**Kick-off: AC servo motor, 400 W**

We are to supply a maker of packaging and assembly machines with the motor for its indexing axes: an AC servo motor with absolute position feedback. The customer takes 100,000 a year and reopens the price every year. This is a middle-priced product: waste will hurt us, and so will returns.

**Duty**
- 1.27 N m continuous at 3000 rpm, 3.82 N m peak, bursts to 5000 rpm.
- The customer's 220 V class drive gives 2.6 A continuous and 7.8 A peak. Terminal voltage at the rated point: 110 V.
- Air up to 40 °C; mounted on a metal plate of at least 250 x 250 x 6 mm.
- Shaft loads: 196 N radial at the middle of the usable length, 68 N axial either way. Bearing life 20,000 h at 3000 rpm.
- Rotor inertia at most 0.35 kg cm².
- Position to 17 bits within a turn, and turns counted while the machine is off. The drive offers 5 V, a 3.6 V backup cell and RS-485.

**Fit**
- Flange 60 mm square; four 5.5 mm holes on a 70 mm circle; pilot 50 h7, 3 mm high.
- Shaft 14 h6, 30 mm out, 24 mm usable; keyway 5 wide, 3 deep, 20 long, open at the tip; M4 thread 15 mm deep.
- At most 145 mm behind the mounting face, 48 mm from axis to the top of the cable exits, and 1.8 kg.
- Leads of 250 to 350 mm including plugs: four-way power at 4.2 mm pitch, nine-way feedback.

**Environment**
- Oil mist and hosing: IP65 for the body. The plugs sit in a dry duct.

**Means**
We mould, machine, press, wind and assemble in house. Regular suppliers cast, forge, extrude, sinter, heat-treat, plate and paint, and make circuit boards, rubber parts, springs and cable sets.

The designer's answer:

## What the shaft and the drive ask

The radial load acts 18 mm ahead of the mounting face. With bearing centres at 10.1 and 98 mm behind it, the front bearing carries 196 x 116 / 87.9 = 259 N and the rear one 63 N. Thrust comes from both sides, so one bearing must locate the shaft and a spring must outpush 68 N.

The drive fixes the current, so torque has to come from flux and turns. Heat leaves mainly through the flange, so the stator needs close contact with the metal that carries it.

## Fitting the torque into a 60 mm square

| Choice | Taken | Alternative | Why the alternative loses |
|---|---|---|---|
| Poles | 10 poles, 12 slots | 4 poles | Pole flux rises from about 0.31 to 0.78 mWb; half of it at 1.5 T over 52 mm needs a 5 mm yoke, against 3.2 behind our teeth, and the slots are only 7.8 deep |
| Winding | stator opened into a chain | needle winding in a closed ring | the needle must work through a 2 mm slot mouth, beside wire already laid |
| Frame | flange and body in one casting | extruded tube with screwed flange | one more joint to machine, seal and align; at this volume a die pays |
| Feedback | optical disc on the motor shaft | encoder with its own bearings | two more bearings and a coupling, in length and in cost |
| Rear bearing seat | steel bush | bored in the aluminium | the seat opens 10e-6 x 26 x 60 = 0.016 mm at 60 K rise, and the sliding ring wears it |

The housing runs to 95 mm, the rear bracket's rim to 99 and the encoder cover to 132.7. Eight ribs carry the rear screws and leave four corner grooves for the mounting bolts.

## Flux, turns and heat

The stack is 52 mm long with a 30 mm bore. The banded rotor is 29.2 across, so 0.4 mm is free over the band and 0.6 over the magnets. Each tooth carries 42 turns of 0.56 mm wire; four coils in series give 168 turns and 1.57 ohm a phase.

With magnets at 100 °C I estimate 1.37 N m at 2.6 A and 3.98 N m at 7.8 A, before 0.07 N m of iron and friction drag. A 50 mm stack would leave 1.25 and 3.76 N m after drag, just short of both targets, and the drive has no more current to give. Back-EMF at 3000 rpm is 1.37 x 314 / (3 x 2.6) = 55 V a phase, or 96 V between lines. At 5000 rpm it is 160 V, under the 220 V of the drive's class, but resistance and inductance add to it: the torque left there has to be worked out.

Hot copper loses 3 x 2.6² x 1.57 x 1.38 = 44 W at 2.6 A. The rated torque needs (1.27 + 0.07) / 1.37 x 2.6 = 2.54 A, which loses 42 W. The stator is shrunk 0.09 mm tight into the housing; at 60 K rise the aluminium gives up 9.8e-6 x 54 x 60 = 0.03 of it.

## Keeping ten poles of magnet on the shaft

Two rows of ten magnets are bonded on the flats of a ten-sided core. At 5000 rpm each pulls outward with 0.0035 x 524² x 0.013 = 12 N, which bond and glass band share. The rings at the core's ends are aluminium: steel against the magnets' ends would short some of their flux. They also give the metal removed in balancing.

## Bearings and seal

The front bearing is a 6202, held between a housing shoulder and the seal carrier. The rear is a 6000, sliding in its bush against a wave spring of 91 N/mm x 1.1 mm = 100 N. An inward thrust of 68 N leaves 32 N of preload; an outward pull puts 168 N on the carrier, 56 N on each of its three screws.

Front bearing load is 0.56 x 259 + 1.8 x 168 = 447 N. With a catalogue rating of 7.65 kN, (7650/447)³ million turns at 3000 rpm is about 28,000 h. The rear bearing, with 0.56 x 63 + 1.8 x 100 = 215 N on a rating of 4.6 kN, lasts longer. At the circlip groove the shaft bends with 196 x 22.6 / 287 = 15 N/mm², little for C45 even at a notch.

The bush is 0.07 mm tight as nominal. A fluororubber lip runs on a hardened track at up to 3.9 m/s.

## Reading the angle without extra bearings

The disc sits 0.3 mm from the reticle. The housing outgrows the shaft when hot, so this gap opens rather than closes. The disc is centred by its tracks to 0.003 mm before bonding: 0.003 / 13.2 rad is 0.8 arcmin. A run against a reference encoder measures the remaining error, and the board stores it. The drive's cell keeps the turn count with the light pulsed.

## Materials and processes at 100,000 a year

| Pieces | Material | Process, and what it asks |
|---|---|---|
| Housing, rear bracket, seal carrier | aluminium A380 | die-cast with draft; seats turned; painted |
| Shaft | steel C45 | turned, milled, hardened at the seal, ground |
| Bearing bush | steel C45 | turned from tube, bore and outside in one chucking |
| Stator and rotor sheets | electrical steel M400-50A | stamped, interlocked in the die |
| Balance rings | aluminium 5052-H32 | stamped |
| Tooth insulators | PBT-GF30 V0 | moulded; the rear ones round the coil pins |
| Slot liners, label | PET | die-cut; liners creased |
| Connection and encoder boards | FR4 | etched, four layers |
| Encoder base | PBT-GF30 | moulded; crush ribs centre it |
| Encoder cover, cable caps | PBT-GF30 V0 | moulded; one slide for the cover's top |
| Encoder hub | aluminium 6061-T6 | turned, cross-tapped |
| Cap gaskets | NBR | compression moulded |
| Plug shell halves | PA6-GF30 | moulded, two alike |

Bearings, magnets, wire, banding tape, seal, O-rings, springs, code disc, sensor, connectors and screws are bought.

## Getting the leads out dry

Phase leads end in a plug that passes a 12 x 4.4 mm window into a header on the connection board. The plug is 11 x 3.6, so it has 0.5 and 0.4 mm a side. The earth core has its own screw and more slack than the phases, so it comes taut last. Each jacket is clamped between ridged jaws and passes a rubber grommet. Encoder leads make a loop over the board, so the cover comes off far enough to reach the plug.

## Building it, and taking it apart

1. Open the stator, line and wind it, close, weld and varnish it, solder the connection board.
2. Shrink the housing on; connect the power cable and close its cap.
3. Slide in the rotor from the front with both bearings on. It has 0.9 mm a side in the 31 mm shoulder; the 26 mm rear bearing has 0.7 in the connection board.
4. Fit shim and seal carrier, then bracket, encoder, cover and encoder cap.
5. Fit plugs, test and label.

For service, the rotor comes out forward once encoder hub and carrier are off.

## Check against the brief

| Target | Verdict |
|---|---|
| 1.27 N m at 2.6 A | not shown: 1.37 - 0.07 = 1.30 hot, 2% over on an estimate; to be tested |
| 3.82 N m at 7.8 A | equally open: 3.98 - 0.07 = 3.91 hot; to be tested |
| 5000 rpm | to be tested |
| 110 V at the rated point | to be tested: EMF and hot resistance take about 105 V between lines, inductance adds to it |
| Continuous duty at 40 °C | to be tested on the 250 x 250 x 6 mm plate; winding estimated at 117 °C |
| 196 N, 68 N, 20,000 h | rating life met by calculation, about 28,000 h; the bearing maker must confirm the grease's life when hot |
| Inertia 0.35 kg cm² | estimated 0.31; to be tested |
| 17 bits, turns kept | provided for on the drive's 5 V, cell and RS-485, but the board's processor, memory and line driver aren't in the model yet; accuracy to be tested |
| Flange, pilot, shaft | met: 60 square, four 5.5 holes on 70, pilot 49.99 x 3; shaft 13.995, 30 out, 24 usable, keyway 5 x 3 x 20, M4 x 15 |
| 145 mm length | met, 132.7 |
| 48 mm from axis | met, 42.7 |
| 1.8 kg | met, 1.6 with cables |
| Leads 250 to 350 mm | met, about 300 each, with four-way plug at 4.2 mm pitch and nine-way plug |
| IP65 body | not shown: the cover's O-ring joint must be resized first, then tested |
| Price | not costed |

Before release a sample must show both torques hot, and its voltage at the rated point. If torque falls short, the stack must grow, which also raises voltage and inertia; 12.3 mm of length is free.

Weak spots that stay open:
- The phase connector is rated 130 °C, only 13 K over the estimated winding temperature, and there is no temperature sensor. The customer has yet to be asked whether the drive estimates heat; if not, the winding needs a sensor. The winding is too hot for insulation class A.
- The O-ring in the moulded cover is squeezed 0.47 mm, but perhaps only 0.15 at worst when hot. That is under 8% of its cord, too little to rely on: groove or cord must be resized. It is the first seal to test.
- One read head cannot cancel eccentricity, so each motor needs its calibration run.

design.py (build123d, millimetres) builds the pieces and their assembly, and ends with product, the parts list, where each made piece names the folder of its shop programs. Its other words: bodies: what moves as one, the first standing still; joins: how the copies of a body hold; joints: a tree, each at 0 in the pose drawn; cables: drawn only; order: each copy with the way it comes from, and how far; show: about six seconds of the product at work; stands: false if it is held, hung or bolted down; mounted: what a wall, door or bench holds; in_place: wound, tied or threaded where it sits; yearly: how many are made in a year; spec: the ratings, loads, sizes and flows of such a product; drives: what moves each axis; tools: tool points with their payload; tolerances: datums, sizes and fits that matter, by piece. Part 1 of 2:

FILE: design.py
"""AC servo motor, 400 W, 1.27 N m at 3000 rpm, 60 mm flange, absolute optical encoder, shaft seal."""
from functools import cache
from math import cos, radians, sin, tan

from build123d import *


# Motor frame: z runs rearward from the mounting face along the shaft, y points to the cable exits.
# Names that end in _Z are stations in this frame, except TERMINAL_BLOCK_Z, which is a height above the tooth's end.

# ---- Standard faces: 60 mm servo flange, pilot 50 h7, shaft 14 h6, keyway DIN 6885 5 x 5
SQUARE, FLANGE_T, FLANGE_R = 60, 7.5, 4.5
BOLT_CIRCLE, BOLT_HOLE = 70, 5.5
PILOT_D, PILOT_H = 49.99, 3
SHAFT_D, SHAFT_OUT, SHAFT_USABLE = 13.995, 30, 24
KEY_W, KEY_DEPTH, KEY_L = 5, 3, 20
END_THREAD, END_THREAD_L = 4, 15
BODY_L = 132.7
PITCH = {2: 0.4, 2.5: 0.45, 3: 0.5, 4: 0.7}
CLEARANCE = {2: 2.4, 2.5: 2.9, 3: 3.4}
LEAD_IN, MOULDED_PLAY = 0.4, 0.15

# ---- Housing
HOUSING_L = 95
RIB_SPAN, RIB_R, RIB_DRAFT, GROOVE_R, TUBE_R = 39.6, 2.6, 2, 1.2, 29.95
FLANGE_BACK_DRAFT, BOLT_SEAT_D = 1.5, 9.2  # spot faces for the heads of M5 socket screws
RECESS_D, RECESS_Z = 48, 1.5
RELIEF_D, RELIEF_DEPTH = 55, 0.3
BRACKET_SCREW, COVER_SCREW = (-27, 17), (-16.5, 26.3)
FRONT_BEARING, FRONT_BEARING_Z, SHIM_T = (15, 35, 11), 4.6, 0.1  # 6202
SHOULDER_Z, SHOULDER_T, SHOULDER_BORE = FRONT_BEARING_Z + FRONT_BEARING[2], 1.7, 31  # the rotor passes this bore
FRONT_HUB_D, HUB_FACE_Z, FRONT_WALL_Z, FRONT_BOSS_D, FRONT_RIB_W, FRONT_THREAD_L = 40.4, 14, 4.5, 5.2, 2.4, 7.5
COIL_ROOM_D, COIL_ROOM_Z, CORED_ROOM_D = 53, 18.2, 51.6
SPIGOT_D, SPIGOT_L = 54.5, 3.5
RIB_THREAD_L = 9
WINDOW, WINDOW_R, WINDOW_Z = (12, 4.4), 1.6, 86.9  # way for the phase plug
EARTH, EARTH_TURN, EARTH_BOSS_D, EARTH_BOSS_H, LUG_T, WASHER_T = (6.3, -5.3), 217, 6, 1.5, 0.8, 0.8  # beside the cable clamp
STOCK, FACE_STOCK, CORE_DRAFT = 0.4, 0.8, 2

# ---- Seal carrier: the black disc in the pilot, which also clamps the front bearing
CARRIER_D, CARRIER_Z, SEAL_BOSS_D = RECESS_D - 0.4, -1, 28.5
FRONT_SCREW_R, FRONT_SCREW_Z, FRONT_PAD_W, FRONT_PAD_Z, FRONT_POCKET_W = 21.2, -0.5, 8.4, -2.5, 5.4
SEAL_D, SEAL_W = 25, 5
SEAL_BACK_Z = SEAL_W - PILOT_H
CARRIER_SPIGOT_D, CARRIER_END_Z = FRONT_BEARING[1] - 0.03, FRONT_BEARING_Z - SHIM_T
LIP_D, LIP_RELIEF_D, LIP_RELIEF_L = 23.4, 30, 0.5  # stop for the seal, and room for the bearing's shield
CARRIER_CORD, CARRIER_ROOT_D, CARRIER_GROOVE_W, CARRIER_RING_Z = 1.5, 32.6, 2, 2.9  # O-ring 32 x 1.5

# ---- Stator: a chain of 12 teeth, opened out for winding and closed again
SLOTS, STATOR_D, STATOR_BORE = 12, 54, 30
STACK_Z, STACK_L, SHEET_T = 25, 52, 0.5  # the die counts each pack to this height within half a sheet, coat included
SHEETS = round(STACK_L / SHEET_T)
SHRINK_FIT = 0.09  # the aluminium gives up 0.03 of it when the motor is hot
TOOTH_W, SHOE_R, YOKE_R, SLOT_MOUTH, MOUTH_R, SLOT_FILLET = 4.2, 16, 23.8, 2, 15.5, 0.3
HINGE_R, HINGE_HOLE, PARTING = 26.2, 0.6, 0.02  # the yoke is sheared from each slot to a hole, behind which a bridge is left
WELD_GROOVE_R, WELD_GROOVE_W = 26.5, 1.2  # in place of the twelfth hinge; the bead stays under the outside
INTERLOCK_D, INTERLOCK_H, INTERLOCK_FIT, TOOTH_INTERLOCKS = 1.2, 0.3, 0.02, (18, 25.2)
INSULATOR_D, INSULATOR_H, SADDLE_H, GUARD_R, GUARD_W, GUARD_H = 52.6, 6.5, 3, 15.1, 6.6, 5.2
PEG_PLAY, PEG_RELIEF = 0.05, 0.4  # one interlock places each insulator; the other only keeps it from turning, and is relieved along the tooth
GATE_FLAT_R = INSULATOR_D / 2 - 0.5  # the front insulator's gate lies on this flat, 0.7 from the housing
LINER_T, LINER_R, LINER_OVERHANG, LINER_FLAPS = 0.2, 0.2, 2.5, (7, 4)
LINER_L = STACK_L + 2 * LINER_OVERHANG
WIRE_D, TURNS, COIL_BUILD = 0.56, 42, 2.85  # five layers of 11, 11, 10, 7 and 3 turns, 0.63 over the enamel
TERMINAL, TERMINAL_D, TERMINAL_DEPTH, TERMINAL_L, TERMINAL_BLOCK_R, TERMINAL_BLOCK_Z = (15.1, 1.9), 0.7, 3, 6.5, 14.1, 1.2
LINK_BOARD_D, LINK_BOARD_BORE, LINK_BOARD_T, LEAD_HOLE, PHASE_HOLE = 50.4, 27.4, 1, 1, 1.2
LINK_BOARD_Z = STACK_Z + STACK_L + INSULATOR_H
PHASE_PITCH, PHASE_PAD_Y, PHASE_HEADER, PHASE_HEADER_Y = 3.5, 20.5, (12.6, 6.5, 4.8), 19.3
PHASE_PLUG, PHASE_PLUG_Y, CONTACT_W, CONTACT_TIP_Y = (11, 3.6, 10.5), 21.5, 0.8, 25.3
CATCH_W, CATCH_L, CATCH_H, CATCH_WINDOW = 2.8, 1.5, 0.33, (8, 1.8)  # on the header, so that the plug is smooth where it passes the housing
PHASE_PADS = {phase: (k * PHASE_PITCH, PHASE_PAD_Y) for k, phase in enumerate("UVW", -1)}

# ---- Rotor: 10 surface poles
POLES, ROTOR_D, BAND_T = 10, 29.2, 0.2
MAGNET_SEAT_R, MAGNET_W, MAGNET_L, MAGNET_ROWS = 11.7, 7.3, 25.7, 2  # each row lies against its ring, and 0.6 stays free between them
CORE_BORE, KNURL_FIT, CORE_INTERLOCK_R, CORE_CORNER_R = 16, 0.06, 9.9, 0.3
BALANCE_RING_D, BALANCE_RING_T = 27.2, 2.5
COLLAR_END_Z = STACK_Z - BALANCE_RING_T
COLLAR_D, NECK_D, TAIL_NECK_D, TAIL_D, TAIL_FLAT, TAIL_FLAT_L, CENTRE_D = 19, 14, 9.6, 8, 0.5, 6, 3.5
BEARING_FIT, SEAL_TRACK_D = 0.004, 14.97  # bearing seats k5
CLIP_GROOVE_D, CLIP_GROOVE_W, CLIP_T = 14.3, 1.1, 1  # DIN 471, 15 mm

# ---- Rear bracket
BRACKET_T, COVER_SPIGOT_L = 4, 4.5
REAR_BEARING, REAR_BEARING_Z, SPRING_ROOM = (10, 26, 8), 94, 2  # 6000, which passes through the stator on the rotor
BUSH_D, BUSH_FIT, BUSH_PLAY = 30, 0.07, 0.04  # steel seat of the rear bearing, as turned; it stays tight in the hot bracket, and pressing it in closes its bore to a sliding fit
REAR_HUB_D, REAR_HUB_Z, SPIGOT_BORE, WEB_T = 36, 93, 49.5, 3
ORING_CORD, ORING_ROOT_D, ORING_GROOVE_W, ORING_AT = 1, 53, 1.3, 1.7
COVER_CORD, COVER_ROOT_D, COVER_GROOVE_W, COVER_RING_AT = 2, 51.6, 2.5, 2.3  # squeezed 0.47 by the moulded bore, 0.15 at worst when hot

# ---- Encoder
ENCODER_Z, ENCODER_D, ENCODER_PILOT_D = 106.5, 46, 16
BASE_T, BASE_WALL, BASE_WALL_H, BASE_PILOT_L, POST_D, POST_H = 2, 1.5, 8, 1.5, 4.6, 11.5
BASE_SCREW_R, POST_R, POST_HOLE, BASE_PEG, BASE_PEG_D = 20, 20.2, 1.8, (0, 12), 2
CRUSH_RIB_R, CRUSH = 0.5, 0.04  # three ribs take up the pilot's play
DOWEL, DOWEL_D, DOWEL_PLAY, DOWEL_POST_D = (19.3, -7.8), 1.5, 0.05, 3
TRACK_R, TOWER_D, TOWER_H, LED_SEAT, LED_PITCH, LED_LEG_R = 13.2, 6.6, 8.2, 2.4, 2.54, 18.4
SENSOR, SENSOR_T, MASK, MASK_T = 4, 1, 3.6, 0.5  # the reticle's windows are 0.5 narrower than the disc's two tracks
HUB_Z, HUB_D, HUB_L, SET_SCREW_AT = 109, 15, 6.2, 3  # on its shoulder the hub holds the disc 0.3 from the reticle
DISC_D, DISC_BORE, DISC_T = 32, 11, 1
DISC_PILOT_D = DISC_BORE - 0.3  # room to centre the disc by its tracks
SHAFT_END_Z = HUB_Z + HUB_L + DISC_T
BOARD_D, BOARD_T, BOARD_HOLE = 47, 1.6, 2.4
BOARD_Z = ENCODER_Z + POST_H
HEADER_Y, HEADER = 13.5, (12, 4.05, 4.25)  # JST GH, 7 ways, 1.25 mm pitch

# ---- Encoder cover
COVER_Z = HOUSING_L + BRACKET_T
COVER_BUTTON_D, COVER_BUTTON_H = 12, 0.3
COVER_L = BODY_L - COVER_BUTTON_H - COVER_Z
COVER_DRAFT, COVER_EDGE_R, COVER_END_T = 1.2, 1.2, 2.2
COVER_SEAT_Z, BRACKET_NOTCH_L, NOTCH_R = 127.2, 4.8, 3.3
CAP_PAD_Y = 29.7
INSERT_HOLE, INSERT_L, INSERT_HEAD = 3.5, 4.5, (5, 0.5)

# ---- Cable caps, in the product's frame: x across, y rearward, z up from the seat
CAP_DRAFT, CAP_WALL, CAP_ROOF, CAP_SKIRT, CAP_NOTCH_R, CAP_BOSS_R = 6, 1.9, 1.6, 0.9, 2.9, 4.1
GASKET_T, GASKET_ROOM, GASKET_INSET, GROMMET_WALL, GROMMET_L = 2, 1.6, 2.4, 0.9, 3.8
CAP_FOOT_R = 2.5  # the screws draw these feet down on metal
GROMMET_GRIP, SADDLE_GRIP, RIDGE_GRIP = 0.3, 0.5, 1.3  # by how much grommet, clamp and its ridges are narrower than the cable
CLAMP_FROM, CLAMP_L, CLAMP_W, CLAMP_RIB_T, CRADLE_W, CRADLE_DROP, RIDGE_AT, RIDGE_W = 4.3, 4.3, 8.6, 1.3, 6.2, 1.4, 1, 0.6
JACKET_END = CLAMP_FROM + CLAMP_L + 0.7
POWER_CAP_Z, ENCODER_CAP_Z = 78.6, 122.9
POWER_CAP = dict(
    corners=((-11.8, -12.7), (11.8, -12.7), (11.8, 12.7), (-11.8, 12.7)), height=12.7, ledge=8.7,
    screws=((-8, 2.1), (8, 2.1)), exit=(0, -12.7, 5.9), heading=0, cable=6.8, corner_notches=False)
ENCODER_CAP = dict(
    corners=((-12.3, -8.8), (4.8, -8.8), (12.3, -1.3), (12.3, 8.8), (-12.3, 8.8)), height=10.9, ledge=8,
    screws=((-8.8, -5.3), (8.8, 5.3)), exit=(8.55, -5.05, 4.8), heading=45, cable=6.5, corner_notches=True)
LEAD_PORT, LEAD_PORT_AT = (7, 6), (-2, 3.2)  # way for the encoder's leads

# ---- Plugs, 4.2 mm pitch: y toward the mating end
PLUG_PITCH, SILO = 4.2, 3.7
SHELL_W, SHELL_L, SHELL_FRONT_H, SHELL_REAR_H, SHELL_SLOPE, SHELL_WALL = 19.4, 20, 9, 6, (7.6, 14), 1.5
SHELL_SCREW, SHELL_SEAT_H, SHELL_RIB = (6.5, 3.9), 4.2, (3.6, 1)
SHELL_CLAMP_FROM, GRIP_RIBS, GRIP_RIB_PITCH, GRIP_RIB_L, GRIP_RIB_R = 2.9, 3, 1.7, 15, 0.55
SIGNAL_PLUG_W, SIGNAL_PLUG_Y, SIGNAL_PLUG_L = 14, 17, 15
POWER_PLUG_W, POWER_PLUG_L = 9.6, 11.5
SLEEVE_L, SLEEVE_T = 11, 0.4
LABEL, LABEL_R, LABEL_T, LABEL_Z = (52, 29), 1, 0.1, 65.5

ON_FLOOR = (Align.CENTER, Align.CENTER, Align.MIN)
FROM_EDGE = (Align.MIN, Align.CENTER)
HALF_SLOT = 180 / SLOTS


def slope(degrees):
    return tan(radians(degrees))


def turned(point, degrees):
    c, s = cos(radians(degrees)), sin(radians(degrees))
    return (point[0] * c - point[1] * s, point[0] * s + point[1] * c)


def around(point, count):
    return [turned(point, 360 * k / count) for k in range(count)]


BOLTS = around(turned((BOLT_CIRCLE / 2, 0), 45), 4)
FRONT_SCREWS = around((0, FRONT_SCREW_R), 3)
BRACKET_SCREWS, COVER_SCREWS = around(BRACKET_SCREW, 4), around(COVER_SCREW, 4)
HINGES = around(turned((HINGE_R, 0), HALF_SLOT), SLOTS)[:-1]
STATOR_INTERLOCKS = [place for r in TOOTH_INTERLOCKS for place in around((r, 0), SLOTS)]
ROTOR_INTERLOCKS = around((CORE_INTERLOCK_R, 0), POLES // 2)
BASE_SCREWS = around((BASE_SCREW_R, 0), 2)
POSTS = around(turned((POST_R, 0), 45), 4)
DOWELS = [(side * DOWEL[0], DOWEL[1]) for side in (-1, 1)]
LED_LEGS = [(side * LED_PITCH / 2, -LED_LEG_R) for side in (-1, 1)]
COIL_LEADS = [[turned((TERMINAL[0], side * TERMINAL[1]), 360 * k / SLOTS) for side in (-1, 1)] for k in range(SLOTS)]


# ---------------------------------------------------------------- shared sketches and tools
def half_section(*points):
    """A profile to revolve about z, from (radius, z) corners."""
    with BuildSketch(Plane.XZ) as section:
        with BuildLine():
            Polyline(*points, close=True)
        make_face()
    return section.sketch


def ring_section(inner_d, outer_d, z0, z1, edge=0):
    with BuildSketch(Plane.XZ) as section:
        with Locations((inner_d / 2, z0)):
            Rectangle((outer_d - inner_d) / 2, z1 - z0, align=(Align.MIN, Align.MIN))
        if edge:
            chamfer(section.vertices(), edge)
    return section.sketch


def tapped_hole(d, depth, drilled):
    """A blind thread along +z from z = 0, with its countersink and the tap drill's point."""
    r, core = d / 2, (d - PITCH[d]) / 2
    with BuildPart() as hole:
        revolve(half_section((0, 0), (r + 0.2, 0), (r, 0.2), (r, depth), (core, depth), (core, drilled),
                             (0, drilled + core * slope(20))), Axis.Z)
    return hole.part


@cache
def body_outline():
    """A tube with eight screw ribs: four flats, and four grooves for the mounting bolts."""
    half, rib = SQUARE / 2, RIB_SPAN / 2
    foot = SQUARE / 3
    with BuildSketch() as arm:
        lean = (half - foot - RIB_R) * slope(RIB_DRAFT)
        tip = rib - RIB_R * slope(RIB_DRAFT)
        Polygon((0, 0), (foot, -rib - lean + 1), (foot + 1, -rib - lean), (half, -tip), (half, tip), (foot + 1, rib + lean),
                (foot, rib + lean - 1), align=None)
        fillet(arm.vertices().group_by(Axis.X)[-1], RIB_R)
    with BuildSketch() as outline:
        Circle(TUBE_R)
        with PolarLocations(0, 4):
            add(arm.sketch)
        fillet([v for v in outline.vertices() if abs(Vector(v).length - TUBE_R) < 0.01 and min(abs(v.X), abs(v.Y)) > rib - 1
                and abs(abs(v.X) - abs(v.Y)) > 0.5], GROOVE_R)
    return outline.sketch


# ---------------------------------------------------------------- housing
HOUSING_TOP = Plane((0, SQUARE / 2, POWER_CAP_Z), x_dir=(-1, 0, 0), z_dir=(0, 1, 0))


@cache
def housing_casting():
    """The housing as it leaves the die, with stock on flange face, pilot, seats and rear face."""
    front, rear, nose = -FACE_STOCK, HOUSING_L + STOCK, -PILOT_H - STOCK
    seat_r, stator_r, room_r = FRONT_BEARING[1] / 2 - STOCK, STATOR_D / 2 - STOCK, CORED_ROOM_D / 2
    pilot_r, recess_r, neck_r, hub_r = PILOT_D / 2 + STOCK, RECESS_D / 2 - STOCK, SHOULDER_BORE / 2 - STOCK, FRONT_HUB_D / 2
    with BuildPart() as pocket:  # between bearing hub and tube, left free by the three screw bosses
        with BuildSketch(Plane.XY.offset(HUB_FACE_Z)) as mouth:
            Circle(room_r - 0.1)
            Circle(hub_r, mode=Mode.SUBTRACT)
            with PolarLocations(FRONT_SCREW_R, 3, start_angle=90):
                Circle(FRONT_BOSS_D / 2, mode=Mode.SUBTRACT)
                Rectangle(FRONT_BOSS_D, FRONT_RIB_W, align=FROM_EDGE, mode=Mode.SUBTRACT)
            fillet(mouth.vertices(), 0.9)
        extrude(amount=FRONT_WALL_Z - HUB_FACE_Z, taper=CORE_DRAFT)
        fillet(pocket.edges().group_by(Axis.Z)[0], 0.4)
    with BuildPart() as casting:
        with BuildSketch(Plane.XY.offset(front)):
            RectangleRounded(SQUARE, SQUARE, FLANGE_R)
        extrude(amount=FLANGE_T + 1 - front)
        back, lean = FLANGE_T + 0.3, slope(FLANGE_BACK_DRAFT)
        revolve(half_section((0, front), (SQUARE, front), (SQUARE, back - (SQUARE - BOLT_CIRCLE / 2) * lean),
                             (0, back + BOLT_CIRCLE / 2 * lean)), Axis.Z, mode=Mode.INTERSECT)
        extrude(body_outline(), rear)
        revolve(half_section((0, nose), (pilot_r, nose), (pilot_r + 0.2, front), (0, front)), Axis.Z)
        # Cored from the front: recess and bearing seat; from the rear: the room for the stator
        revolve(half_section(
            (0, nose), (recess_r + 0.1, nose), (recess_r - 0.3, RECESS_Z - STOCK), (seat_r + 0.15, RECESS_Z - STOCK),
            (seat_r - 0.45, SHOULDER_Z - STOCK), (neck_r, SHOULDER_Z - STOCK), (neck_r + 0.15, SHOULDER_Z + SHOULDER_T),
            (hub_r - 1.4, SHOULDER_Z + SHOULDER_T), (hub_r - 0.5, SHOULDER_Z + 0.5), (hub_r - 0.2, HUB_FACE_Z), (room_r, HUB_FACE_Z),
            (stator_r - 0.4, STACK_Z + 26), (stator_r + 0.18, rear), (0, rear)), Axis.Z, mode=Mode.SUBTRACT)
        add(pocket.part, mode=Mode.SUBTRACT)
        with Locations(*[(x, y, front) for x, y in BOLTS]):
            Cone(BOLT_HOLE / 2 - 0.2, BOLT_HOLE / 2 - 0.6, FLANGE_T + 1 - front, align=ON_FLOOR, mode=Mode.SUBTRACT)
        with Locations(HOUSING_TOP):  # under the power cap: the lower jaw of the cable clamp, and the earth boss
            add(cradle(POWER_CAP))
            with Locations(EARTH):
                Cone(EARTH_BOSS_D / 2, EARTH_BOSS_D / 2 - 0.15, EARTH_BOSS_H + STOCK / 2, align=ON_FLOOR)
    return casting.part


# Turned from the rear, and then from the front on a mandrel in that bore: (radius, z) from each mouth inward
HOUSING_BORE = [
    (SPIGOT_D / 2 + LEAD_IN, HOUSING_L), (SPIGOT_D / 2, HOUSING_L - 2 * LEAD_IN), (SPIGOT_D / 2, HOUSING_L - SPIGOT_L - 0.5),
    (STATOR_D / 2, HOUSING_L - SPIGOT_L - 1.5), (STATOR_D / 2, STACK_Z), (COIL_ROOM_D / 2, STACK_Z),
    (COIL_ROOM_D / 2, COIL_ROOM_Z), (CORED_ROOM_D / 2, COIL_ROOM_Z - 0.7)]
FRONT_BORE = [
    (RECESS_D / 2 + 0.2, -PILOT_H), (RECESS_D / 2, 0.2 - PILOT_H), (RECESS_D / 2, RECESS_Z), (FRONT_BEARING[1] / 2 + LEAD_IN, RECESS_Z),
    (FRONT_BEARING[1] / 2, RECESS_Z + 0.7), (FRONT_BEARING[1] / 2, SHOULDER_Z), (SHOULDER_BORE / 2, SHOULDER_Z),
    (SHOULDER_BORE / 2, SHOULDER_Z + SHOULDER_T + 0.5)]


@cache
def make_housing():
    with BuildPart() as housing:
        add(housing_casting())
        pilot_r = PILOT_D / 2
        revolve(half_section((0, HOUSING_L + 1), (SQUARE, HOUSING_L + 1), (SQUARE, HOUSING_L), *HOUSING_BORE,
                             (HOUSING_BORE[-1][0], STACK_Z), (0, STACK_Z)), Axis.Z, mode=Mode.SUBTRACT)
        revolve(half_section((0, FRONT_BORE[-1][1]), *FRONT_BORE[::-1], (pilot_r - 0.3, -PILOT_H), (pilot_r, 0.3 - PILOT_H),
                             (pilot_r, RELIEF_DEPTH), (RELIEF_D / 2, RELIEF_DEPTH), (RELIEF_D / 2, 0), (SQUARE, 0),
                             (SQUARE, -2 * PILOT_H), (0, -2 * PILOT_H)), Axis.Z, mode=Mode.SUBTRACT)
        with Locations(*BOLTS):
            Cylinder(BOLT_HOLE / 2, FLANGE_T + 1, align=ON_FLOOR, mode=Mode.SUBTRACT)
            Cone(BOLT_HOLE / 2 + 0.3, BOLT_HOLE / 2, 0.3, align=ON_FLOOR, mode=Mode.SUBTRACT)
            with Locations((0, 0, FLANGE_T)):
                Cylinder(BOLT_SEAT_D / 2, 1, align=ON_FLOOR, mode=Mode.SUBTRACT)
        with Locations(*[(x, y, RECESS_Z) for x, y in FRONT_SCREWS]):
            add(tapped_hole(2.5, FRONT_THREAD_L, FRONT_THREAD_L + 1.5), mode=Mode.SUBTRACT)
        with Locations(*[Pos(x, y, HOUSING_L) * Rot(180, 0, 0) for x, y in BRACKET_SCREWS + COVER_SCREWS]):
            add(tapped_hole(3, RIB_THREAD_L, RIB_THREAD_L + 2), mode=Mode.SUBTRACT)
        # Under the power cap: plug window, cap screws, and the earth screw on its faced boss
        top = HOUSING_TOP.offset(EARTH_BOSS_H)
        with BuildSketch(top):
            with Locations((0, WINDOW_Z - POWER_CAP_Z)):
                RectangleRounded(*WINDOW, WINDOW_R)
            with Locations(*POWER_CAP["screws"]):
                Circle(2.5 / 2)
            with Locations(EARTH):
                Circle(3 / 2)
        extrude(amount=-8, mode=Mode.SUBTRACT)
        with Locations(top.location * Pos(*EARTH)):
            Cylinder(EARTH_BOSS_D / 2, 4, align=ON_FLOOR, mode=Mode.SUBTRACT)
    return housing.part


@cache
def carrier_casting():
    """The seal carrier as it leaves the die, with stock on its back, its spigot and the seal's seat."""
    r, boss_r, spigot_r, seat_r = CARRIER_D / 2, SEAL_BOSS_D / 2, CARRIER_SPIGOT_D / 2 + STOCK, SEAL_D / 2 - STOCK
    back, end, lip_r = RECESS_Z + STOCK, CARRIER_END_Z + STOCK, LIP_D / 2 - STOCK
    with BuildPart() as casting:
        section = half_section(
            (seat_r + 0.1, -PILOT_H), (boss_r - 0.1, -PILOT_H), (boss_r + 0.1, CARRIER_Z), (r + 1, CARRIER_Z), (r + 1, back), (spigot_r + 0.15, back),
            (spigot_r, end), (lip_r + 0.15, end), (lip_r - 0.1, SEAL_BACK_Z - STOCK), (seat_r - 0.3, SEAL_BACK_Z - STOCK))
        revolve(section.face().fillet_2d(0.5, [v for v in section.vertices() if abs(v.X - boss_r) < 0.2]), Axis.Z)
        # A raised rim and a pocket round each screw, both open to the edge
        with BuildSketch(Plane.XY.offset(CARRIER_Z)):
            with PolarLocations(FRONT_SCREW_R + FRONT_PAD_W / 2, 3, start_angle=90):
                SlotCenterToCenter(FRONT_PAD_W, FRONT_PAD_W)
        extrude(amount=FRONT_PAD_Z - CARRIER_Z, taper=12)
        with BuildSketch(Plane.XY.offset(FRONT_SCREW_Z)):
            with PolarLocations(FRONT_SCREW_R + FRONT_POCKET_W / 2, 3, start_angle=90):
                SlotCenterToCenter(FRONT_POCKET_W, FRONT_POCKET_W)
        extrude(amount=FRONT_PAD_Z - FRONT_SCREW_Z, taper=-5, mode=Mode.SUBTRACT)
        revolve(half_section((0, -PILOT_H), (r - 0.2, -PILOT_H), (r, back), (r, end), (0, end)), Axis.Z, mode=Mode.INTERSECT)
        with Locations(*[(x, y, FRONT_SCREW_Z) for x, y in FRONT_SCREWS]):
            Cone(CLEARANCE[2.5] / 2 - 0.05, CLEARANCE[2.5] / 2 + 0.15, back - FRONT_SCREW_Z, align=ON_FLOOR, mode=Mode.SUBTRACT)
    return casting.part


@cache
def make_seal_carrier():
    spigot_r, seat_r, relief_z = CARRIER_SPIGOT_D / 2, SEAL_D / 2, CARRIER_END_Z - LIP_RELIEF_L
    with BuildPart() as carrier:
        add(carrier_casting())
        revolve(half_section(
            (seat_r + LEAD_IN / 2, -PILOT_H), (CARRIER_D, -PILOT_H), (CARRIER_D, RECESS_Z), (spigot_r, RECESS_Z), (spigot_r, CARRIER_END_Z - 0.3),
            (spigot_r - 0.3, CARRIER_END_Z), (LIP_RELIEF_D / 2, CARRIER_END_Z), (LIP_RELIEF_D / 2, relief_z), (LIP_D / 2, relief_z),
            (LIP_D / 2, SEAL_BACK_Z), (seat_r, SEAL_BACK_Z), (seat_r, LEAD_IN - PILOT_H)), Axis.Z, mode=Mode.INTERSECT)
        revolve(ring_section(CARRIER_ROOT_D, CARRIER_D, CARRIER_RING_Z - CARRIER_GROOVE_W / 2, CARRIER_RING_Z + CARRIER_GROOVE_W / 2), Axis.Z, mode=Mode.SUBTRACT)
    return carrier.part


# ---------------------------------------------------------------- stator
def slot_corners():
    """The slot between the tooth on +x and the next one, from one side of its mouth round to the other."""
    flank = [turned(p, -HALF_SLOT) for p in ((SHOE_R, TOOTH_W / 2), (YOKE_R, TOOTH_W / 2))]
    side = [(STATOR_BORE / 2 - 1, -SLOT_MOUTH / 2), (MOUTH_R, -SLOT_MOUTH / 2), *flank]
    root = (YOKE_R / cos(radians(HALF_SLOT)), 0)
    return [turned(p, HALF_SLOT) for p in (*side, root, *[(x, -y) for x, y in side[::-1]])]


def interlocked(outline, places):
    """A sheet with half-sheared pegs, each of which the die presses into the pit of the next sheet."""
    with BuildPart() as sheet:
        extrude(outline, SHEET_T)
        with Locations(*places):
            Cylinder(INTERLOCK_D / 2, INTERLOCK_H, align=ON_FLOOR, mode=Mode.SUBTRACT)
            with Locations((0, 0, SHEET_T)):
                Cylinder((INTERLOCK_D + INTERLOCK_FIT) / 2, INTERLOCK_H, align=ON_FLOOR)
    return sheet.part


@cache
def make_stator_lamination():
    """Twelve teeth on eleven hinges; the twelfth parting runs right through, and is welded when the wound chain is closed."""
    with BuildSketch() as slot:
        Polygon(*slot_corners(), align=None)
        fillet([v for v in slot.vertices() if STATOR_BORE / 2 < Vector(v).length < YOKE_R + 0.5], SLOT_FILLET)
    with BuildSketch() as outline:
        Circle((STATOR_D + SHRINK_FIT) / 2)
        Circle(STATOR_BORE / 2, mode=Mode.SUBTRACT)
        with PolarLocations(0, SLOTS):
            add(slot.sketch, mode=Mode.SUBTRACT)
        with PolarLocations(HINGE_R, SLOTS, start_angle=HALF_SLOT):
            Rectangle(HINGE_R - YOKE_R, PARTING, align=(Align.MAX, Align.CENTER), mode=Mode.SUBTRACT)
        with Locations(*HINGES):
            Circle(HINGE_HOLE / 2, mode=Mode.SUBTRACT)
        with PolarLocations(WELD_GROOVE_R + 1, 1, start_angle=-HALF_SLOT):
            SlotCenterToCenter(2, WELD_GROOVE_W, mode=Mode.SUBTRACT)
    return interlocked(outline.sketch, STATOR_INTERLOCKS)


def tooth_sector(inner_r, outer_r):
    """One tooth's share of a ring, a little short of its neighbours."""
    with BuildSketch() as sector:
        Circle(outer_r)
        Circle(inner_r, mode=Mode.SUBTRACT)
        with Locations((0.3, 0)):
            Polygon((0, 0), turned((STATOR_D, 0), -HALF_SLOT), turned((STATOR_D, 0), HALF_SLOT), align=None, mode=Mode.INTERSECT)
    return sector.sketch


@cache
def tooth_insulator():
    """Lies on the tooth's end at z = 0: a wall behind the coil, a saddle under it and a guard toward the rotor."""
    with BuildPart() as insulator:
        with BuildSketch():
            add(tooth_sector(STATOR_BORE / 2, INSULATOR_D / 2))
            with Locations((YOKE_R, 0)):
                Rectangle(STATOR_D, STATOR_D, align=FROM_EDGE, mode=Mode.INTERSECT)
        extrude(amount=INSULATOR_H, taper=0.6)
        with BuildSketch():
            with Locations((GUARD_R, 0)):
                Rectangle(SHOE_R - GUARD_R, GUARD_W, align=FROM_EDGE)
        extrude(amount=GUARD_H, taper=0.6)
        with BuildSketch(Plane.YZ.offset(GUARD_R + 0.5)) as saddle:
            Rectangle(TOOTH_W, SADDLE_H, align=(Align.CENTER, Align.MIN))
            fillet(saddle.vertices().group_by(Axis.Y)[-1], SADDLE_H - LINER_OVERHANG)
        extrude(amount=YOKE_R - GUARD_R)
    return insulator.part


@cache
def make_end_insulator():
    """For the front of a tooth; a round peg and one with flats sit in the pits of the first sheet."""
    peg_d = INTERLOCK_D - PEG_PLAY
    with BuildPart() as insulator:
        add(tooth_insulator())
        with BuildSketch():
            with Locations((GATE_FLAT_R, 0)):
                Rectangle(1, STATOR_D, align=FROM_EDGE)
        extrude(amount=INSULATOR_H, taper=-0.6, mode=Mode.SUBTRACT)
        with BuildSketch():
            with Locations((TOOTH_INTERLOCKS[1], 0)):
                Circle(peg_d / 2)
                Rectangle(peg_d - PEG_RELIEF, TOOTH_W, mode=Mode.INTERSECT)
            with Locations((TOOTH_INTERLOCKS[0], 0)):
                Circle(peg_d / 2)
        extrude(amount=-INTERLOCK_H)
    return insulator.part


@cache
def make_terminal_insulator():
    """For the rear of a tooth, on the pegs of the last sheet: it is moulded round the coil's two pins, and seats and centres the board."""
    with BuildPart() as insulator:
        add(tooth_insulator())
        with BuildSketch(Plane.XY.offset(TERMINAL_BLOCK_Z)):
            with Locations((TERMINAL_BLOCK_R, 0)):
                Rectangle(SHOE_R - 0.2 - TERMINAL_BLOCK_R, GUARD_W - 0.2, align=FROM_EDGE)
        extrude(amount=GUARD_H - TERMINAL_BLOCK_Z, taper=0.6)
        extrude(Pos(0, 0, INSULATOR_H - 1) * tooth_sector(LINK_BOARD_D / 2 + 0.1, INSULATOR_D / 2 - 0.1), LINK_BOARD_T + 0.9, taper=2)
        with Locations(*[(x, y, GUARD_H - TERMINAL_DEPTH) for x, y in COIL_LEADS[0]]):
            Cylinder(TERMINAL_D / 2, TERMINAL_DEPTH, align=ON_FLOOR, mode=Mode.SUBTRACT)
        with BuildSketch():  # a slot for the inner peg, and a round pocket for the outer one
            with Locations((TOOTH_INTERLOCKS[0], 0)):
                SlotCenterToCenter(PEG_RELIEF, INTERLOCK_D + PEG_PLAY)
            with Locations((TOOTH_INTERLOCKS[1], 0)):
                Circle((INTERLOCK_D + PEG_PLAY) / 2)
        extrude(amount=INTERLOCK_H + 0.1, mode=Mode.SUBTRACT)
    return insulator.part


def slot_side(x, gap):
    """The point at x that lies that far short of the slot's middle."""
    return (x, x * slope(HALF_SLOT) - (gap + 0.02) / cos(radians(HALF_SLOT)))


def liner_corners(inset):
    """So far under the liner's outer face: from the tip of its inner flap round shoe, flank and yoke to the tip of its outer flap."""
    shoe, flank, yoke, under = SHOE_R + inset, TOOTH_W / 2 + inset, YOKE_R - inset, inset + LINER_T + 0.02
    return [slot_side(SHOE_R + LINER_FLAPS[1], under), slot_side(shoe, under), (shoe, flank), (yoke, flank),
            slot_side(yoke, inset), slot_side(YOKE_R - LINER_FLAPS[0], inset)]


@cache
def make_slot_liner():
    """A creased strip of polyester film beside the tooth on +x. Its flaps are folded over the wound coil and overlap by 3,
    so that they part it from the next phase, and no way from wire to iron is shorter than 2.7."""
    outer, inner = liner_corners(0), liner_corners(LINER_T)
    with BuildPart() as liner:
        with BuildSketch():
            with BuildLine():
                FilletPolyline(*outer, radius=LINER_R + LINER_T)
                FilletPolyline(*inner, radius=LINER_R)
                Line(outer[0], inner[0])
                Line(outer[-1], inner[-1])
            make_face()
        extrude(amount=LINER_L / 2, both=True)
    return liner.part


@cache
def make_coil():
    inner_w, inner_l = TOOTH_W + 2 * LINER_T, STACK_L + 2 * SADDLE_H
    first, last = SHOE_R + LINER_T + 0.05, YOKE_R - LINER_T - 0.05
    thinnest = slot_side(first, 2.2 * LINER_T)[1] - inner_w / 2
    full = first + (COIL_BUILD - thinnest) / slope(HALF_SLOT)
    with BuildPart() as coil:
        for r, build in ((first, thinnest), (full, COIL_BUILD), (last, COIL_BUILD)):
            with BuildSketch(Plane.YZ.offset(r)):
                RectangleRounded(inner_w + 2 * build, inner_l + 2 * build, build + LINER_T)
        loft(ruled=True)
        with BuildSketch(Plane.YZ):
            RectangleRounded(inner_w, inner_l, 0.3)
        extrude(amount=YOKE_R, mode=Mode.SUBTRACT)
        with Locations(*[(x, y, STACK_L / 2 + GUARD_H) for x, y in COIL_LEADS[0]]):
            Cylinder(TERMINAL_D / 2 + WIRE_D, 2 * WIRE_D, align=ON_FLOOR)
            with Locations(Pos(0.6, 0, 0.7) * Rot(0, 100, 0)):
                Cylinder(WIRE_D / 2, 4, align=ON_FLOOR)
            Cylinder(TERMINAL_D / 2, 2 * WIRE_D, align=ON_FLOOR, mode=Mode.SUBTRACT)
    return coil.part


@cache
def make_connection_board():
    with BuildPart() as board:
        with BuildSketch():
            Circle(LINK_BOARD_D / 2)
            Circle(LINK_BOARD_BORE / 2, mode=Mode.SUBTRACT)
            with Locations(*[lead for pair in COIL_LEADS for lead in pair]):
                Circle(LEAD_HOLE / 2, mode=Mode.SUBTRACT)
            with Locations(*PHASE_PADS.values()):
                Circle(PHASE_HOLE / 2, mode=Mode.SUBTRACT)
        extrude(amount=LINK_BOARD_T)
    return board.part


# ---------------------------------------------------------------- rotor
def shaft_outline(stock=0):
    """(radius, z) from tip to tail; stock is left on the faces that are ground."""
    out, track = SHAFT_D / 2 + stock, SEAL_TRACK_D / 2 + stock
    front, rear = (FRONT_BEARING[0] + BEARING_FIT) / 2 + stock, (REAR_BEARING[0] + BEARING_FIT) / 2 + stock
    core, tail = (CORE_BORE + KNURL_FIT) / 2, (TAIL_D - 0.01) / 2 + stock
    step_z, core_end, rear_end = SHAFT_USABLE - SHAFT_OUT, STACK_Z + STACK_L + BALANCE_RING_T, REAR_BEARING_Z + REAR_BEARING[2]
    return [(out - 0.8, -SHAFT_OUT), (out, 0.8 - SHAFT_OUT), (out, step_z), (track, step_z + 1.2), (track, FRONT_BEARING_Z - CLIP_GROOVE_W),
            (front, FRONT_BEARING_Z), (front, SHOULDER_Z), (COLLAR_D / 2 - 0.3, SHOULDER_Z), (COLLAR_D / 2, SHOULDER_Z + 0.3),
            (COLLAR_D / 2, COLLAR_END_Z), (core, COLLAR_END_Z), (core, core_end + 0.5), (NECK_D / 2, core_end + 3.5), (NECK_D / 2, REAR_BEARING_Z - 0.3),
            (NECK_D / 2 - 0.3, REAR_BEARING_Z), (rear, REAR_BEARING_Z), (rear, rear_end), (TAIL_NECK_D / 2, rear_end + 1), (TAIL_NECK_D / 2, HUB_Z),
            (tail, HUB_Z), (tail, SHAFT_END_Z - LEAD_IN), (tail - LEAD_IN, SHAFT_END_Z)]


# Circlip groove and the reliefs at the ground shoulders: (root diameter, z, width)
SHAFT_GROOVES = [(CLIP_GROOVE_D, FRONT_BEARING_Z - CLIP_GROOVE_W, CLIP_GROOVE_W), (FRONT_BEARING[0] - 0.4, SHOULDER_Z - 1.1, 1.1),
                 (CORE_BORE - 0.4, COLLAR_END_Z, 0.5), (REAR_BEARING[0] - 0.4, REAR_BEARING_Z, 1.1), (TAIL_D - 0.4, HUB_Z, 1.1)]


@cache
def make_shaft():
    with BuildPart() as shaft:
        revolve(half_section((0, -SHAFT_OUT), *shaft_outline(), (0, SHAFT_END_Z)), Axis.Z)
        for root, z, width in SHAFT_GROOVES:
            revolve(ring_section(root, COLLAR_D + 1, z, z + width), Axis.Z, mode=Mode.SUBTRACT)
        with Locations((0, 0, -SHAFT_OUT)):
            add(tapped_hole(END_THREAD, END_THREAD_L, END_THREAD_L + 3), mode=Mode.SUBTRACT)
            Cone(2.6, 2, 0.6, align=ON_FLOOR, mode=Mode.SUBTRACT)
        with Locations((0, 0, SHAFT_END_Z)):  # centre hole
            Cone(0, CENTRE_D / 2, CENTRE_D / 2 / slope(30), align=(Align.CENTER, Align.CENTER, Align.MAX), mode=Mode.SUBTRACT)
        with BuildSketch(Plane((0, SHAFT_D / 2 - KEY_DEPTH, -SHAFT_OUT), x_dir=(0, 0, 1), z_dir=(0, 1, 0))):
            SlotOverall(2 * KEY_L, KEY_W)
        extrude(amount=KEY_DEPTH + 1, mode=Mode.SUBTRACT)
        with Locations((0, TAIL_D / 2 - TAIL_FLAT, SHAFT_END_Z - TAIL_FLAT_L)):  # for the hub's set screw
            Box(TAIL_D, 1, TAIL_FLAT_L, align=(Align.CENTER, Align.MIN, Align.MIN), mode=Mode.SUBTRACT)
    return shaft.part


def rotor_outline():
    """A flat for each pole."""
    with BuildSketch() as outline:
        RegularPolygon(MAGNET_SEAT_R, POLES, major_radius=False, rotation=180 / POLES)
        fillet(outline.vertices(), CORE_CORNER_R)
        Circle(CORE_BORE / 2, mode=Mode.SUBTRACT)
    return outline.sketch


@cache
def make_rotor_lamination():
    return interlocked(rotor_outline(), ROTOR_INTERLOCKS)


@cache
def make_rotor_end_lamination():
    """The sheet that ends a pack: the same five punches are driven right through it, so its holes lie as the pegs of its neighbour do."""
    with BuildPart() as lamination:
        extrude(rotor_outline(), SHEET_T)
        with Locations(*ROTOR_INTERLOCKS):
            Hole(INTERLOCK_D / 2)
    return lamination.part


@cache
def make_magnet():
    with BuildPart() as magnet:
        with BuildSketch():
            with Locations((MAGNET_SEAT_R, 0)):
                Rectangle(5, MAGNET_W, align=FROM_EDGE)
            Circle(ROTOR_D / 2 - BAND_T, mode=Mode.INTERSECT)
        extrude(amount=MAGNET_L / 2, both=True)
    return magnet.part


@cache
def make_balance_ring():
    """Closes each end of the core, places a row of magnets, and gives the metal that is taken off in balancing."""
    with BuildPart() as ring:
        with BuildSketch():
            Circle(BALANCE_RING_D / 2)
            Circle(CORE_BORE / 2, mode=Mode.SUBTRACT)
        extrude(amount=BALANCE_RING_T)
    return ring.part


def make_ring(inner_d, outer_d, length, edge=0):
    """Band, shim, washer, sleeve or glass disc."""
    with BuildPart() as ring:
        revolve(ring_section(inner_d, outer_d, 0, length, edge), Axis.Z)
    return ring.part


# ---------------------------------------------------------------- rear bracket, z = 0 on the housing
HUB_FRONT, HUB_BACK = REAR_HUB_Z - HOUSING_L, ENCODER_Z - HOUSING_L
SPRING_SEAT = REAR_BEARING_Z + REAR_BEARING[2] + SPRING_ROOM - HOUSING_L
BRACKET_SPIGOT_D, BASE_BOSS_D, BASE_THREAD_L = SPIGOT_D - 0.03, 6, 5.5
BUSH_L = SPRING_SEAT - HUB_FRONT
# O-ring grooves toward housing and cover: (root diameter, middle, width)
BRACKET_GROOVES = [(ORING_ROOT_D, -ORING_AT, ORING_GROOVE_W), (COVER_ROOT_D, BRACKET_T + COVER_RING_AT, COVER_GROOVE_W)]


@cache
def bracket_casting():
    """The bracket as it leaves the die, with stock on both faces, spigots and seats."""
    spigot_r, bore_r, hub_r = SPIGOT_D / 2 + STOCK, SPIGOT_BORE / 2, REAR_HUB_D / 2
    front, back = -SPIGOT_L - STOCK, BRACKET_T + COVER_SPIGOT_L + STOCK
    web, seat_r, pilot_r = BRACKET_T - WEB_T, BUSH_D / 2 - STOCK, ENCODER_PILOT_D / 2 - STOCK
    with BuildPart() as casting:
        extrude(Pos(0, 0, -STOCK) * body_outline(), BRACKET_T + 2 * STOCK, taper=1)
        Cylinder(bore_r + 1, 4 * BRACKET_T, mode=Mode.SUBTRACT)
        section = half_section(
            (pilot_r, HUB_BACK + STOCK), (pilot_r - 0.2, SPRING_SEAT - STOCK), (seat_r - 0.5, SPRING_SEAT - STOCK), (seat_r + 0.1, HUB_FRONT - STOCK),
            (hub_r, HUB_FRONT - STOCK), (hub_r + 0.3, web), (bore_r - 0.4, web), (bore_r, front), (spigot_r, front), (spigot_r + 0.2, 0),
            (spigot_r + 0.2, BRACKET_T), (spigot_r, back), (bore_r, back), (bore_r - 0.4, BRACKET_T), (hub_r + 0.1, BRACKET_T),
            (hub_r - 0.4, HUB_BACK + STOCK))
        roots = [v for v in section.vertices() if hub_r < v.X < bore_r and web <= round(v.Z, 3) <= BRACKET_T]
        revolve(section.face().fillet_2d(1, roots), Axis.Z)
        with BuildSketch(Plane.XY.offset(BRACKET_T)):
            with PolarLocations(BASE_SCREW_R - 0.6, 2):
                SlotCenterToCenter(1.2, BASE_BOSS_D + 0.6)
        extrude(amount=HUB_BACK + STOCK - BRACKET_T, taper=3)
        with Locations(*[(x, y, -STOCK) for x, y in BRACKET_SCREWS + COVER_SCREWS]):
            Cone(CLEARANCE[3] / 2 + 0.25, CLEARANCE[3] / 2 - 0.05, BRACKET_T + 2 * STOCK, align=ON_FLOOR, mode=Mode.SUBTRACT)
    return casting.part

@cache
def make_rear_bracket():
    r, seat_r, pilot_r = BRACKET_SPIGOT_D / 2, BUSH_D / 2, ENCODER_PILOT_D / 2
    front, back = -SPIGOT_L, BRACKET_T + COVER_SPIGOT_L
    with BuildPart() as bracket:
        add(bracket_casting())
        revolve(half_section(
            (pilot_r + 0.3, HUB_BACK), (pilot_r, HUB_BACK - 0.3), (pilot_r, SPRING_SEAT), (seat_r, SPRING_SEAT), (seat_r, HUB_FRONT + LEAD_IN),
            (seat_r + LEAD_IN, HUB_FRONT), (BASE_SCREW_R, HUB_FRONT), (BASE_SCREW_R, front), (r - LEAD_IN, front), (r, front + LEAD_IN), (r, 0),
            (SQUARE, 0), (SQUARE, BRACKET_T), (r, BRACKET_T), (r, back - LEAD_IN), (r - LEAD_IN, back), (SPIGOT_BORE / 2 - 0.5, back),
            (SPIGOT_BORE / 2 - 0.5, HUB_BACK)), Axis.Z, mode=Mode.INTERSECT)
        for root, middle, width in BRACKET_GROOVES:
            revolve(ring_section(root, SQUARE, middle - width / 2, middle + width / 2), Axis.Z, mode=Mode.SUBTRACT)
        with Locations(*[Pos(x, y, HUB_BACK) * Rot(180, 0, 0) for x, y in BASE_SCREWS]):
            add(tapped_hole(2.5, BASE_THREAD_L, BASE_THREAD_L + 1.5), mode=Mode.SUBTRACT)
        with Locations((*BASE_PEG, SPRING_SEAT)):
            Cylinder(BASE_PEG_D / 2 + 0.1, HUB_BACK - SPRING_SEAT, align=ON_FLOOR, mode=Mode.SUBTRACT)
    return bracket.part


@cache
def make_bearing_bush():
    """Steel grows as the bearing does, so the sliding ring keeps its close fit when hot, and cannot wear its seat."""
    bore, r = (REAR_BEARING[1] + BUSH_PLAY) / 2, (BUSH_D + BUSH_FIT) / 2
    with BuildPart() as bush:
        revolve(half_section((bore + LEAD_IN, 0), (r, 0), (r, BUSH_L - LEAD_IN), (r - LEAD_IN, BUSH_L), (bore, BUSH_L), (bore, LEAD_IN)), Axis.Z)
    return bush.part


# ---------------------------------------------------------------- encoder
@cache
def diode_pocket():
    """The diode's stepped seat, and the slot for its legs."""
    with BuildPart() as pocket:
        with Locations((0, -TRACK_R)):
            Cone(1.62, 1.53, TOWER_H, align=ON_FLOOR)
            Cone(2.05, 1.98, LED_SEAT + 1, align=ON_FLOOR)
        with BuildSketch():
            with Locations((0, -(TRACK_R + LED_LEG_R + 1) / 2)):
                Rectangle(LED_PITCH + 1, LED_LEG_R + 1 - TRACK_R)
        extrude(amount=BASE_T, taper=1)
    return pocket.part


@cache
def make_encoder_base():
    r, pilot_r = ENCODER_D / 2, (ENCODER_PILOT_D - MOULDED_PLAY) / 2
    with BuildPart() as base:
        revolve(half_section((pilot_r - 1.5, -BASE_PILOT_L), (pilot_r - 0.3, -BASE_PILOT_L), (pilot_r, 0.3 - BASE_PILOT_L), (pilot_r, 0), (r, 0), (r - 0.15, BASE_WALL_H),
                             (r - BASE_WALL + 0.15, BASE_WALL_H), (r - BASE_WALL, BASE_T), (pilot_r - 1.4, BASE_T)), Axis.Z)
        # Gaps in the wall for the two base screws and for the hub's key
        with BuildSketch(Plane.XY.offset(BASE_T)):
            with PolarLocations(BASE_SCREW_R, 3, angular_range=270):
                Rectangle(10, 7)
        extrude(amount=BASE_WALL_H, taper=-2, mode=Mode.SUBTRACT)
        with Locations(*POSTS):
            Cone(POST_D / 2 + 0.15, POST_D / 2, POST_H, align=ON_FLOOR)
        with Locations(*[(x, y, BASE_T) for x, y in POSTS]):
            Cone(POST_HOLE / 2 - 0.08, POST_HOLE / 2 + 0.04, POST_H - BASE_T, align=ON_FLOOR, mode=Mode.SUBTRACT)
        with Locations(*BASE_SCREWS):
            Cylinder(CLEARANCE[2.5] / 2, BASE_T, align=ON_FLOOR, mode=Mode.SUBTRACT)
        with Locations((*BASE_PEG, -BASE_PILOT_L)):
            Cone(BASE_PEG_D / 2 - 0.15, BASE_PEG_D / 2, BASE_PILOT_L, align=ON_FLOOR)
        with Locations((0, 0, 0.3 - BASE_PILOT_L)), PolarLocations(ENCODER_PILOT_D / 2 + CRUSH - CRUSH_RIB_R, 3, start_angle=90):
            Cylinder(CRUSH_RIB_R, BASE_PILOT_L - 0.3, align=ON_FLOOR)
        # Two dowels place the board, and with it sensor and reticle; one has flats, so that their distance needn't be exact
        with Locations(*DOWELS):
            Cone(DOWEL_POST_D / 2 + 0.15, DOWEL_POST_D / 2, POST_H, align=ON_FLOOR)
        with BuildSketch(Plane.XY.offset(POST_H)):
            with Locations(*DOWELS):
                Circle(DOWEL_D / 2)
            with Locations(DOWELS[0]), GridLocations(DOWEL_D + 0.6, 0, 2, 1):
                Rectangle(1, DOWEL_D, mode=Mode.SUBTRACT)
        extrude(amount=BOARD_T - 0.6)
        with Locations(*[(x, y, POST_H + BOARD_T - 0.6) for x, y in DOWELS]):
            Cone(DOWEL_D / 2 - 0.22, DOWEL_D / 2 - 0.4, 0.6, align=ON_FLOOR)
        with Locations((0, -TRACK_R)):  # tower for the diode
            Cone(TOWER_D / 2 + 0.15, TOWER_D / 2 - 0.05, TOWER_H, align=ON_FLOOR)
        add(diode_pocket(), mode=Mode.SUBTRACT)
    return base.part


@cache
def make_encoder_hub():
    bore, r, pilot = TAIL_D / 2, HUB_D / 2, DISC_PILOT_D / 2
    with BuildPart() as hub:
        revolve(half_section((bore, 0.3), (bore + 0.3, 0), (r - 0.3, 0), (r, 0.3), (r, HUB_L), (pilot, HUB_L), (pilot, HUB_L + DISC_T - 0.3),
                             (pilot - 0.3, HUB_L + DISC_T), (bore, HUB_L + DISC_T)), Axis.Z)
        with Locations(Plane((0, 0, SET_SCREW_AT), z_dir=(0, 1, 0))):
            Cylinder(3 / 2, HUB_D, align=ON_FLOOR, mode=Mode.SUBTRACT)
    return hub.part


@cache
def make_encoder_board():
    with BuildPart() as board:
        with BuildSketch():
            Circle(BOARD_D / 2)
            with Locations(*POSTS):
                Circle(BOARD_HOLE / 2, mode=Mode.SUBTRACT)
            with Locations(*DOWELS):
                Circle((DOWEL_D + DOWEL_PLAY) / 2, mode=Mode.SUBTRACT)
            with Locations(*LED_LEGS):
                Circle(0.9 / 2, mode=Mode.SUBTRACT)
        extrude(amount=BOARD_T)
    return board.part


def notch_sketch(screw):
    """Four pockets round screw heads, each open to the flat and to the groove beside its rib."""
    sx, sy = (1 if c > 0 else -1 for c in screw)
    reach = 2 * NOTCH_R
    with BuildSketch() as one:
        with Locations((screw[0] + sx * (reach - NOTCH_R), screw[1] + sy * (reach - NOTCH_R))):
            RectangleRounded(2 * reach, 2 * reach, NOTCH_R)
    with BuildSketch() as four:
        with PolarLocations(0, 4):
            add(one.sketch)
    return four.sketch


COVER_TOP = Plane((0, CAP_PAD_Y, ENCODER_CAP_Z - COVER_Z), x_dir=(-1, 0, 0), z_dir=(0, 1, 0))


@cache
def cover_outside():
    with BuildPart() as outside:
        extrude(body_outline(), COVER_L, taper=COVER_DRAFT)
        fillet(outside.edges().group_by(Axis.Z)[-1], COVER_EDGE_R)
        with Locations((0, 0, COVER_L)):
            Cone(COVER_BUTTON_D / 2 + 0.3, COVER_BUTTON_D / 2, COVER_BUTTON_H, align=ON_FLOOR)
        extrude(Pos(0, 0, COVER_SEAT_Z - COVER_Z) * notch_sketch(COVER_SCREW), 8, taper=-1, mode=Mode.SUBTRACT)
        extrude(COVER_TOP * cap_plan(ENCODER_CAP, 0), -1.5)
        with Locations(COVER_TOP):
            add(cradle(ENCODER_CAP))
    return outside.part


@cache
def cover_core():
    """The room for the encoder, the pockets for the bracket's screws, and the holes in the ribs."""
    r, depth, seat = (BRACKET_SPIGOT_D + MOULDED_PLAY) / 2, COVER_L - COVER_END_T, COVER_SEAT_Z - COVER_Z
    with BuildPart() as core:
        section = half_section((0, 0), (r + 0.55, 0), (r + 0.035, 1), (r, COVER_SPIGOT_L + 0.3),
                               (r - (depth - SPIGOT_L) * slope(COVER_DRAFT + 0.2), depth), (0, depth))
        revolve(section.face().fillet_2d(1, section.vertices().group_by(Axis.Z)[-1].sort_by(Axis.X)[-1:]), Axis.Z)
        extrude(notch_sketch(BRACKET_SCREW), BRACKET_NOTCH_L, taper=1)
        with Locations(*COVER_SCREWS):
            Cone(CLEARANCE[3] / 2 + 0.2, CLEARANCE[3] / 2 - 0.08, seat, align=ON_FLOOR)
        with Locations(*[(-x, y, BRACKET_NOTCH_L) for x, y in COVER_SCREWS]):  # coring
            Cone(1.8, 1.5, seat - BRACKET_NOTCH_L, align=ON_FLOOR)
    return core.part


@cache
def cover_ports():
    """The way for the encoder's leads and the holes for the cap's inserts."""
    with BuildPart() as ports:
        with BuildSketch(COVER_TOP):
            with Locations(LEAD_PORT_AT):
                RectangleRounded(*LEAD_PORT, 1.5)
        extrude(amount=-5.5, taper=1)
        for d, depth in ((INSERT_HOLE, 7), (INSERT_HEAD[0] + 0.1, INSERT_HEAD[1])):
            with BuildSketch(COVER_TOP):
                with Locations(*ENCODER_CAP["screws"]):
                    Circle(d / 2)
            extrude(amount=-depth)
    return ports.part


@cache
def make_encoder_cover():
    with BuildPart() as cover:
        add(cover_outside())
        add(cover_core(), mode=Mode.SUBTRACT)
        add(cover_ports(), mode=Mode.SUBTRACT)
    return cover.part


# ---------------------------------------------------------------- cable caps and their gaskets
def cap_plan(cap, inset, radius=0.8):
    with BuildSketch() as plan:
        Polygon(*cap["corners"], align=None)
        if inset:
            offset(amount=-inset, kind=Kind.INTERSECTION)
        fillet(plan.vertices(), radius)
    return plan.sketch


def cap_block(cap, inset, height):
    """The cap's leaning walls, set in by inset."""
    with BuildPart() as block:
        loft([cap_plan(cap, inset), Pos(0, 0, height) * cap_plan(cap, inset + height * slope(CAP_DRAFT))], ruled=True)
    return block.part


def cap_screw_places(cap, radius):
    """A round about each screw, drawn out to the cap's side or corner."""
    with BuildSketch() as places:
        for x, y in cap["screws"]:
            out_x, out_y = radius * x / abs(x), radius * y / abs(y) * cap["corner_notches"]
            with Locations((x + out_x, y + out_y)):
                RectangleRounded(4 * radius, 2 * (radius + abs(out_y)), radius - 0.1)
    return places.sketch


def cap_room(cap):
    with BuildPart() as room:
        add(cap_block(cap, CAP_WALL, cap["height"] - CAP_ROOF))
        extrude(cap_screw_places(cap, CAP_BOSS_R - 0.1), cap["height"], taper=-1.5, mode=Mode.SUBTRACT)
    return room.part


def exit_plane(cap):
    """Square to the cable where it leaves; its z points into the cap and its y up."""
    x, y = turned((0, 1), cap["heading"])
    return Plane(cap["exit"], x_dir=(-y, x, 0), z_dir=(x, y, 0))


def arch(cap, radius):
    """An arch over the cable, open to the cap's seat."""
    drop = cap["exit"][2]
    with BuildSketch(exit_plane(cap)) as sketch:
        Circle(radius)
        Polygon((-radius, 0), (-radius - 0.15, -drop), (radius + 0.15, -drop), (radius, 0), align=None)
    return sketch.sketch


def clamp_bore(cable, before, after):
    """Along z from 0: a trough a little narrower than the cable, with two ridges that bite into its jacket."""
    r, crest = (cable - SADDLE_GRIP) / 2, (cable - RIDGE_GRIP) / 2
    ridges = [(radius, middle + step) for middle in (RIDGE_AT, CLAMP_L - RIDGE_AT)
              for radius, step in ((r, -RIDGE_W), (crest, -RIDGE_W / 2), (crest, RIDGE_W / 2), (r, RIDGE_W))]
    with BuildPart() as bore:
        revolve(half_section((0, -before), (r, -before), *ridges, (r, CLAMP_L + after), (0, CLAMP_L + after)), Axis.Z)
    return bore.part


def clamp_jaw(cap, width, thickness, ribs, face, root, draft):
    """A jaw across the cable, solid or as a rib under each ridge; it widens from its face, at that height over the cap's seat, to its root."""
    start = exit_plane(cap).offset(CLAMP_FROM)
    middle = start.offset(CLAMP_L / 2).origin
    with BuildPart() as jaw:
        with BuildSketch(Plane((middle.X, middle.Y, face), x_dir=start.x_dir, z_dir=(0, 0, 1))):
            with GridLocations(0, CLAMP_L - 2 * RIDGE_AT, 1, ribs):
                RectangleRounded(width, thickness, 0.5)
        extrude(amount=root - face, taper=-draft)
        with Locations(start):
            add(clamp_bore(cap["cable"], 1, 1), mode=Mode.SUBTRACT)
    return jaw.part


def cradle(cap):
    """The lower jaw of a cable clamp, on the cap's seat; the cap's two screws draw the upper one down."""
    return clamp_jaw(cap, CRADLE_W, CLAMP_L - 0.4, 1, cap["exit"][2] - CRADLE_DROP, -0.2, 3)


def cap_outside(cap):
    with BuildPart() as outside:
        add(cap_block(cap, 0, cap["height"]))
        fillet(outside.edges().group_by(Axis.Z)[-1], 0.5)
        extrude(Pos(0, 0, cap["ledge"]) * cap_screw_places(cap, CAP_NOTCH_R), cap["height"] - cap["ledge"], taper=-2, mode=Mode.SUBTRACT)
    return outside.part
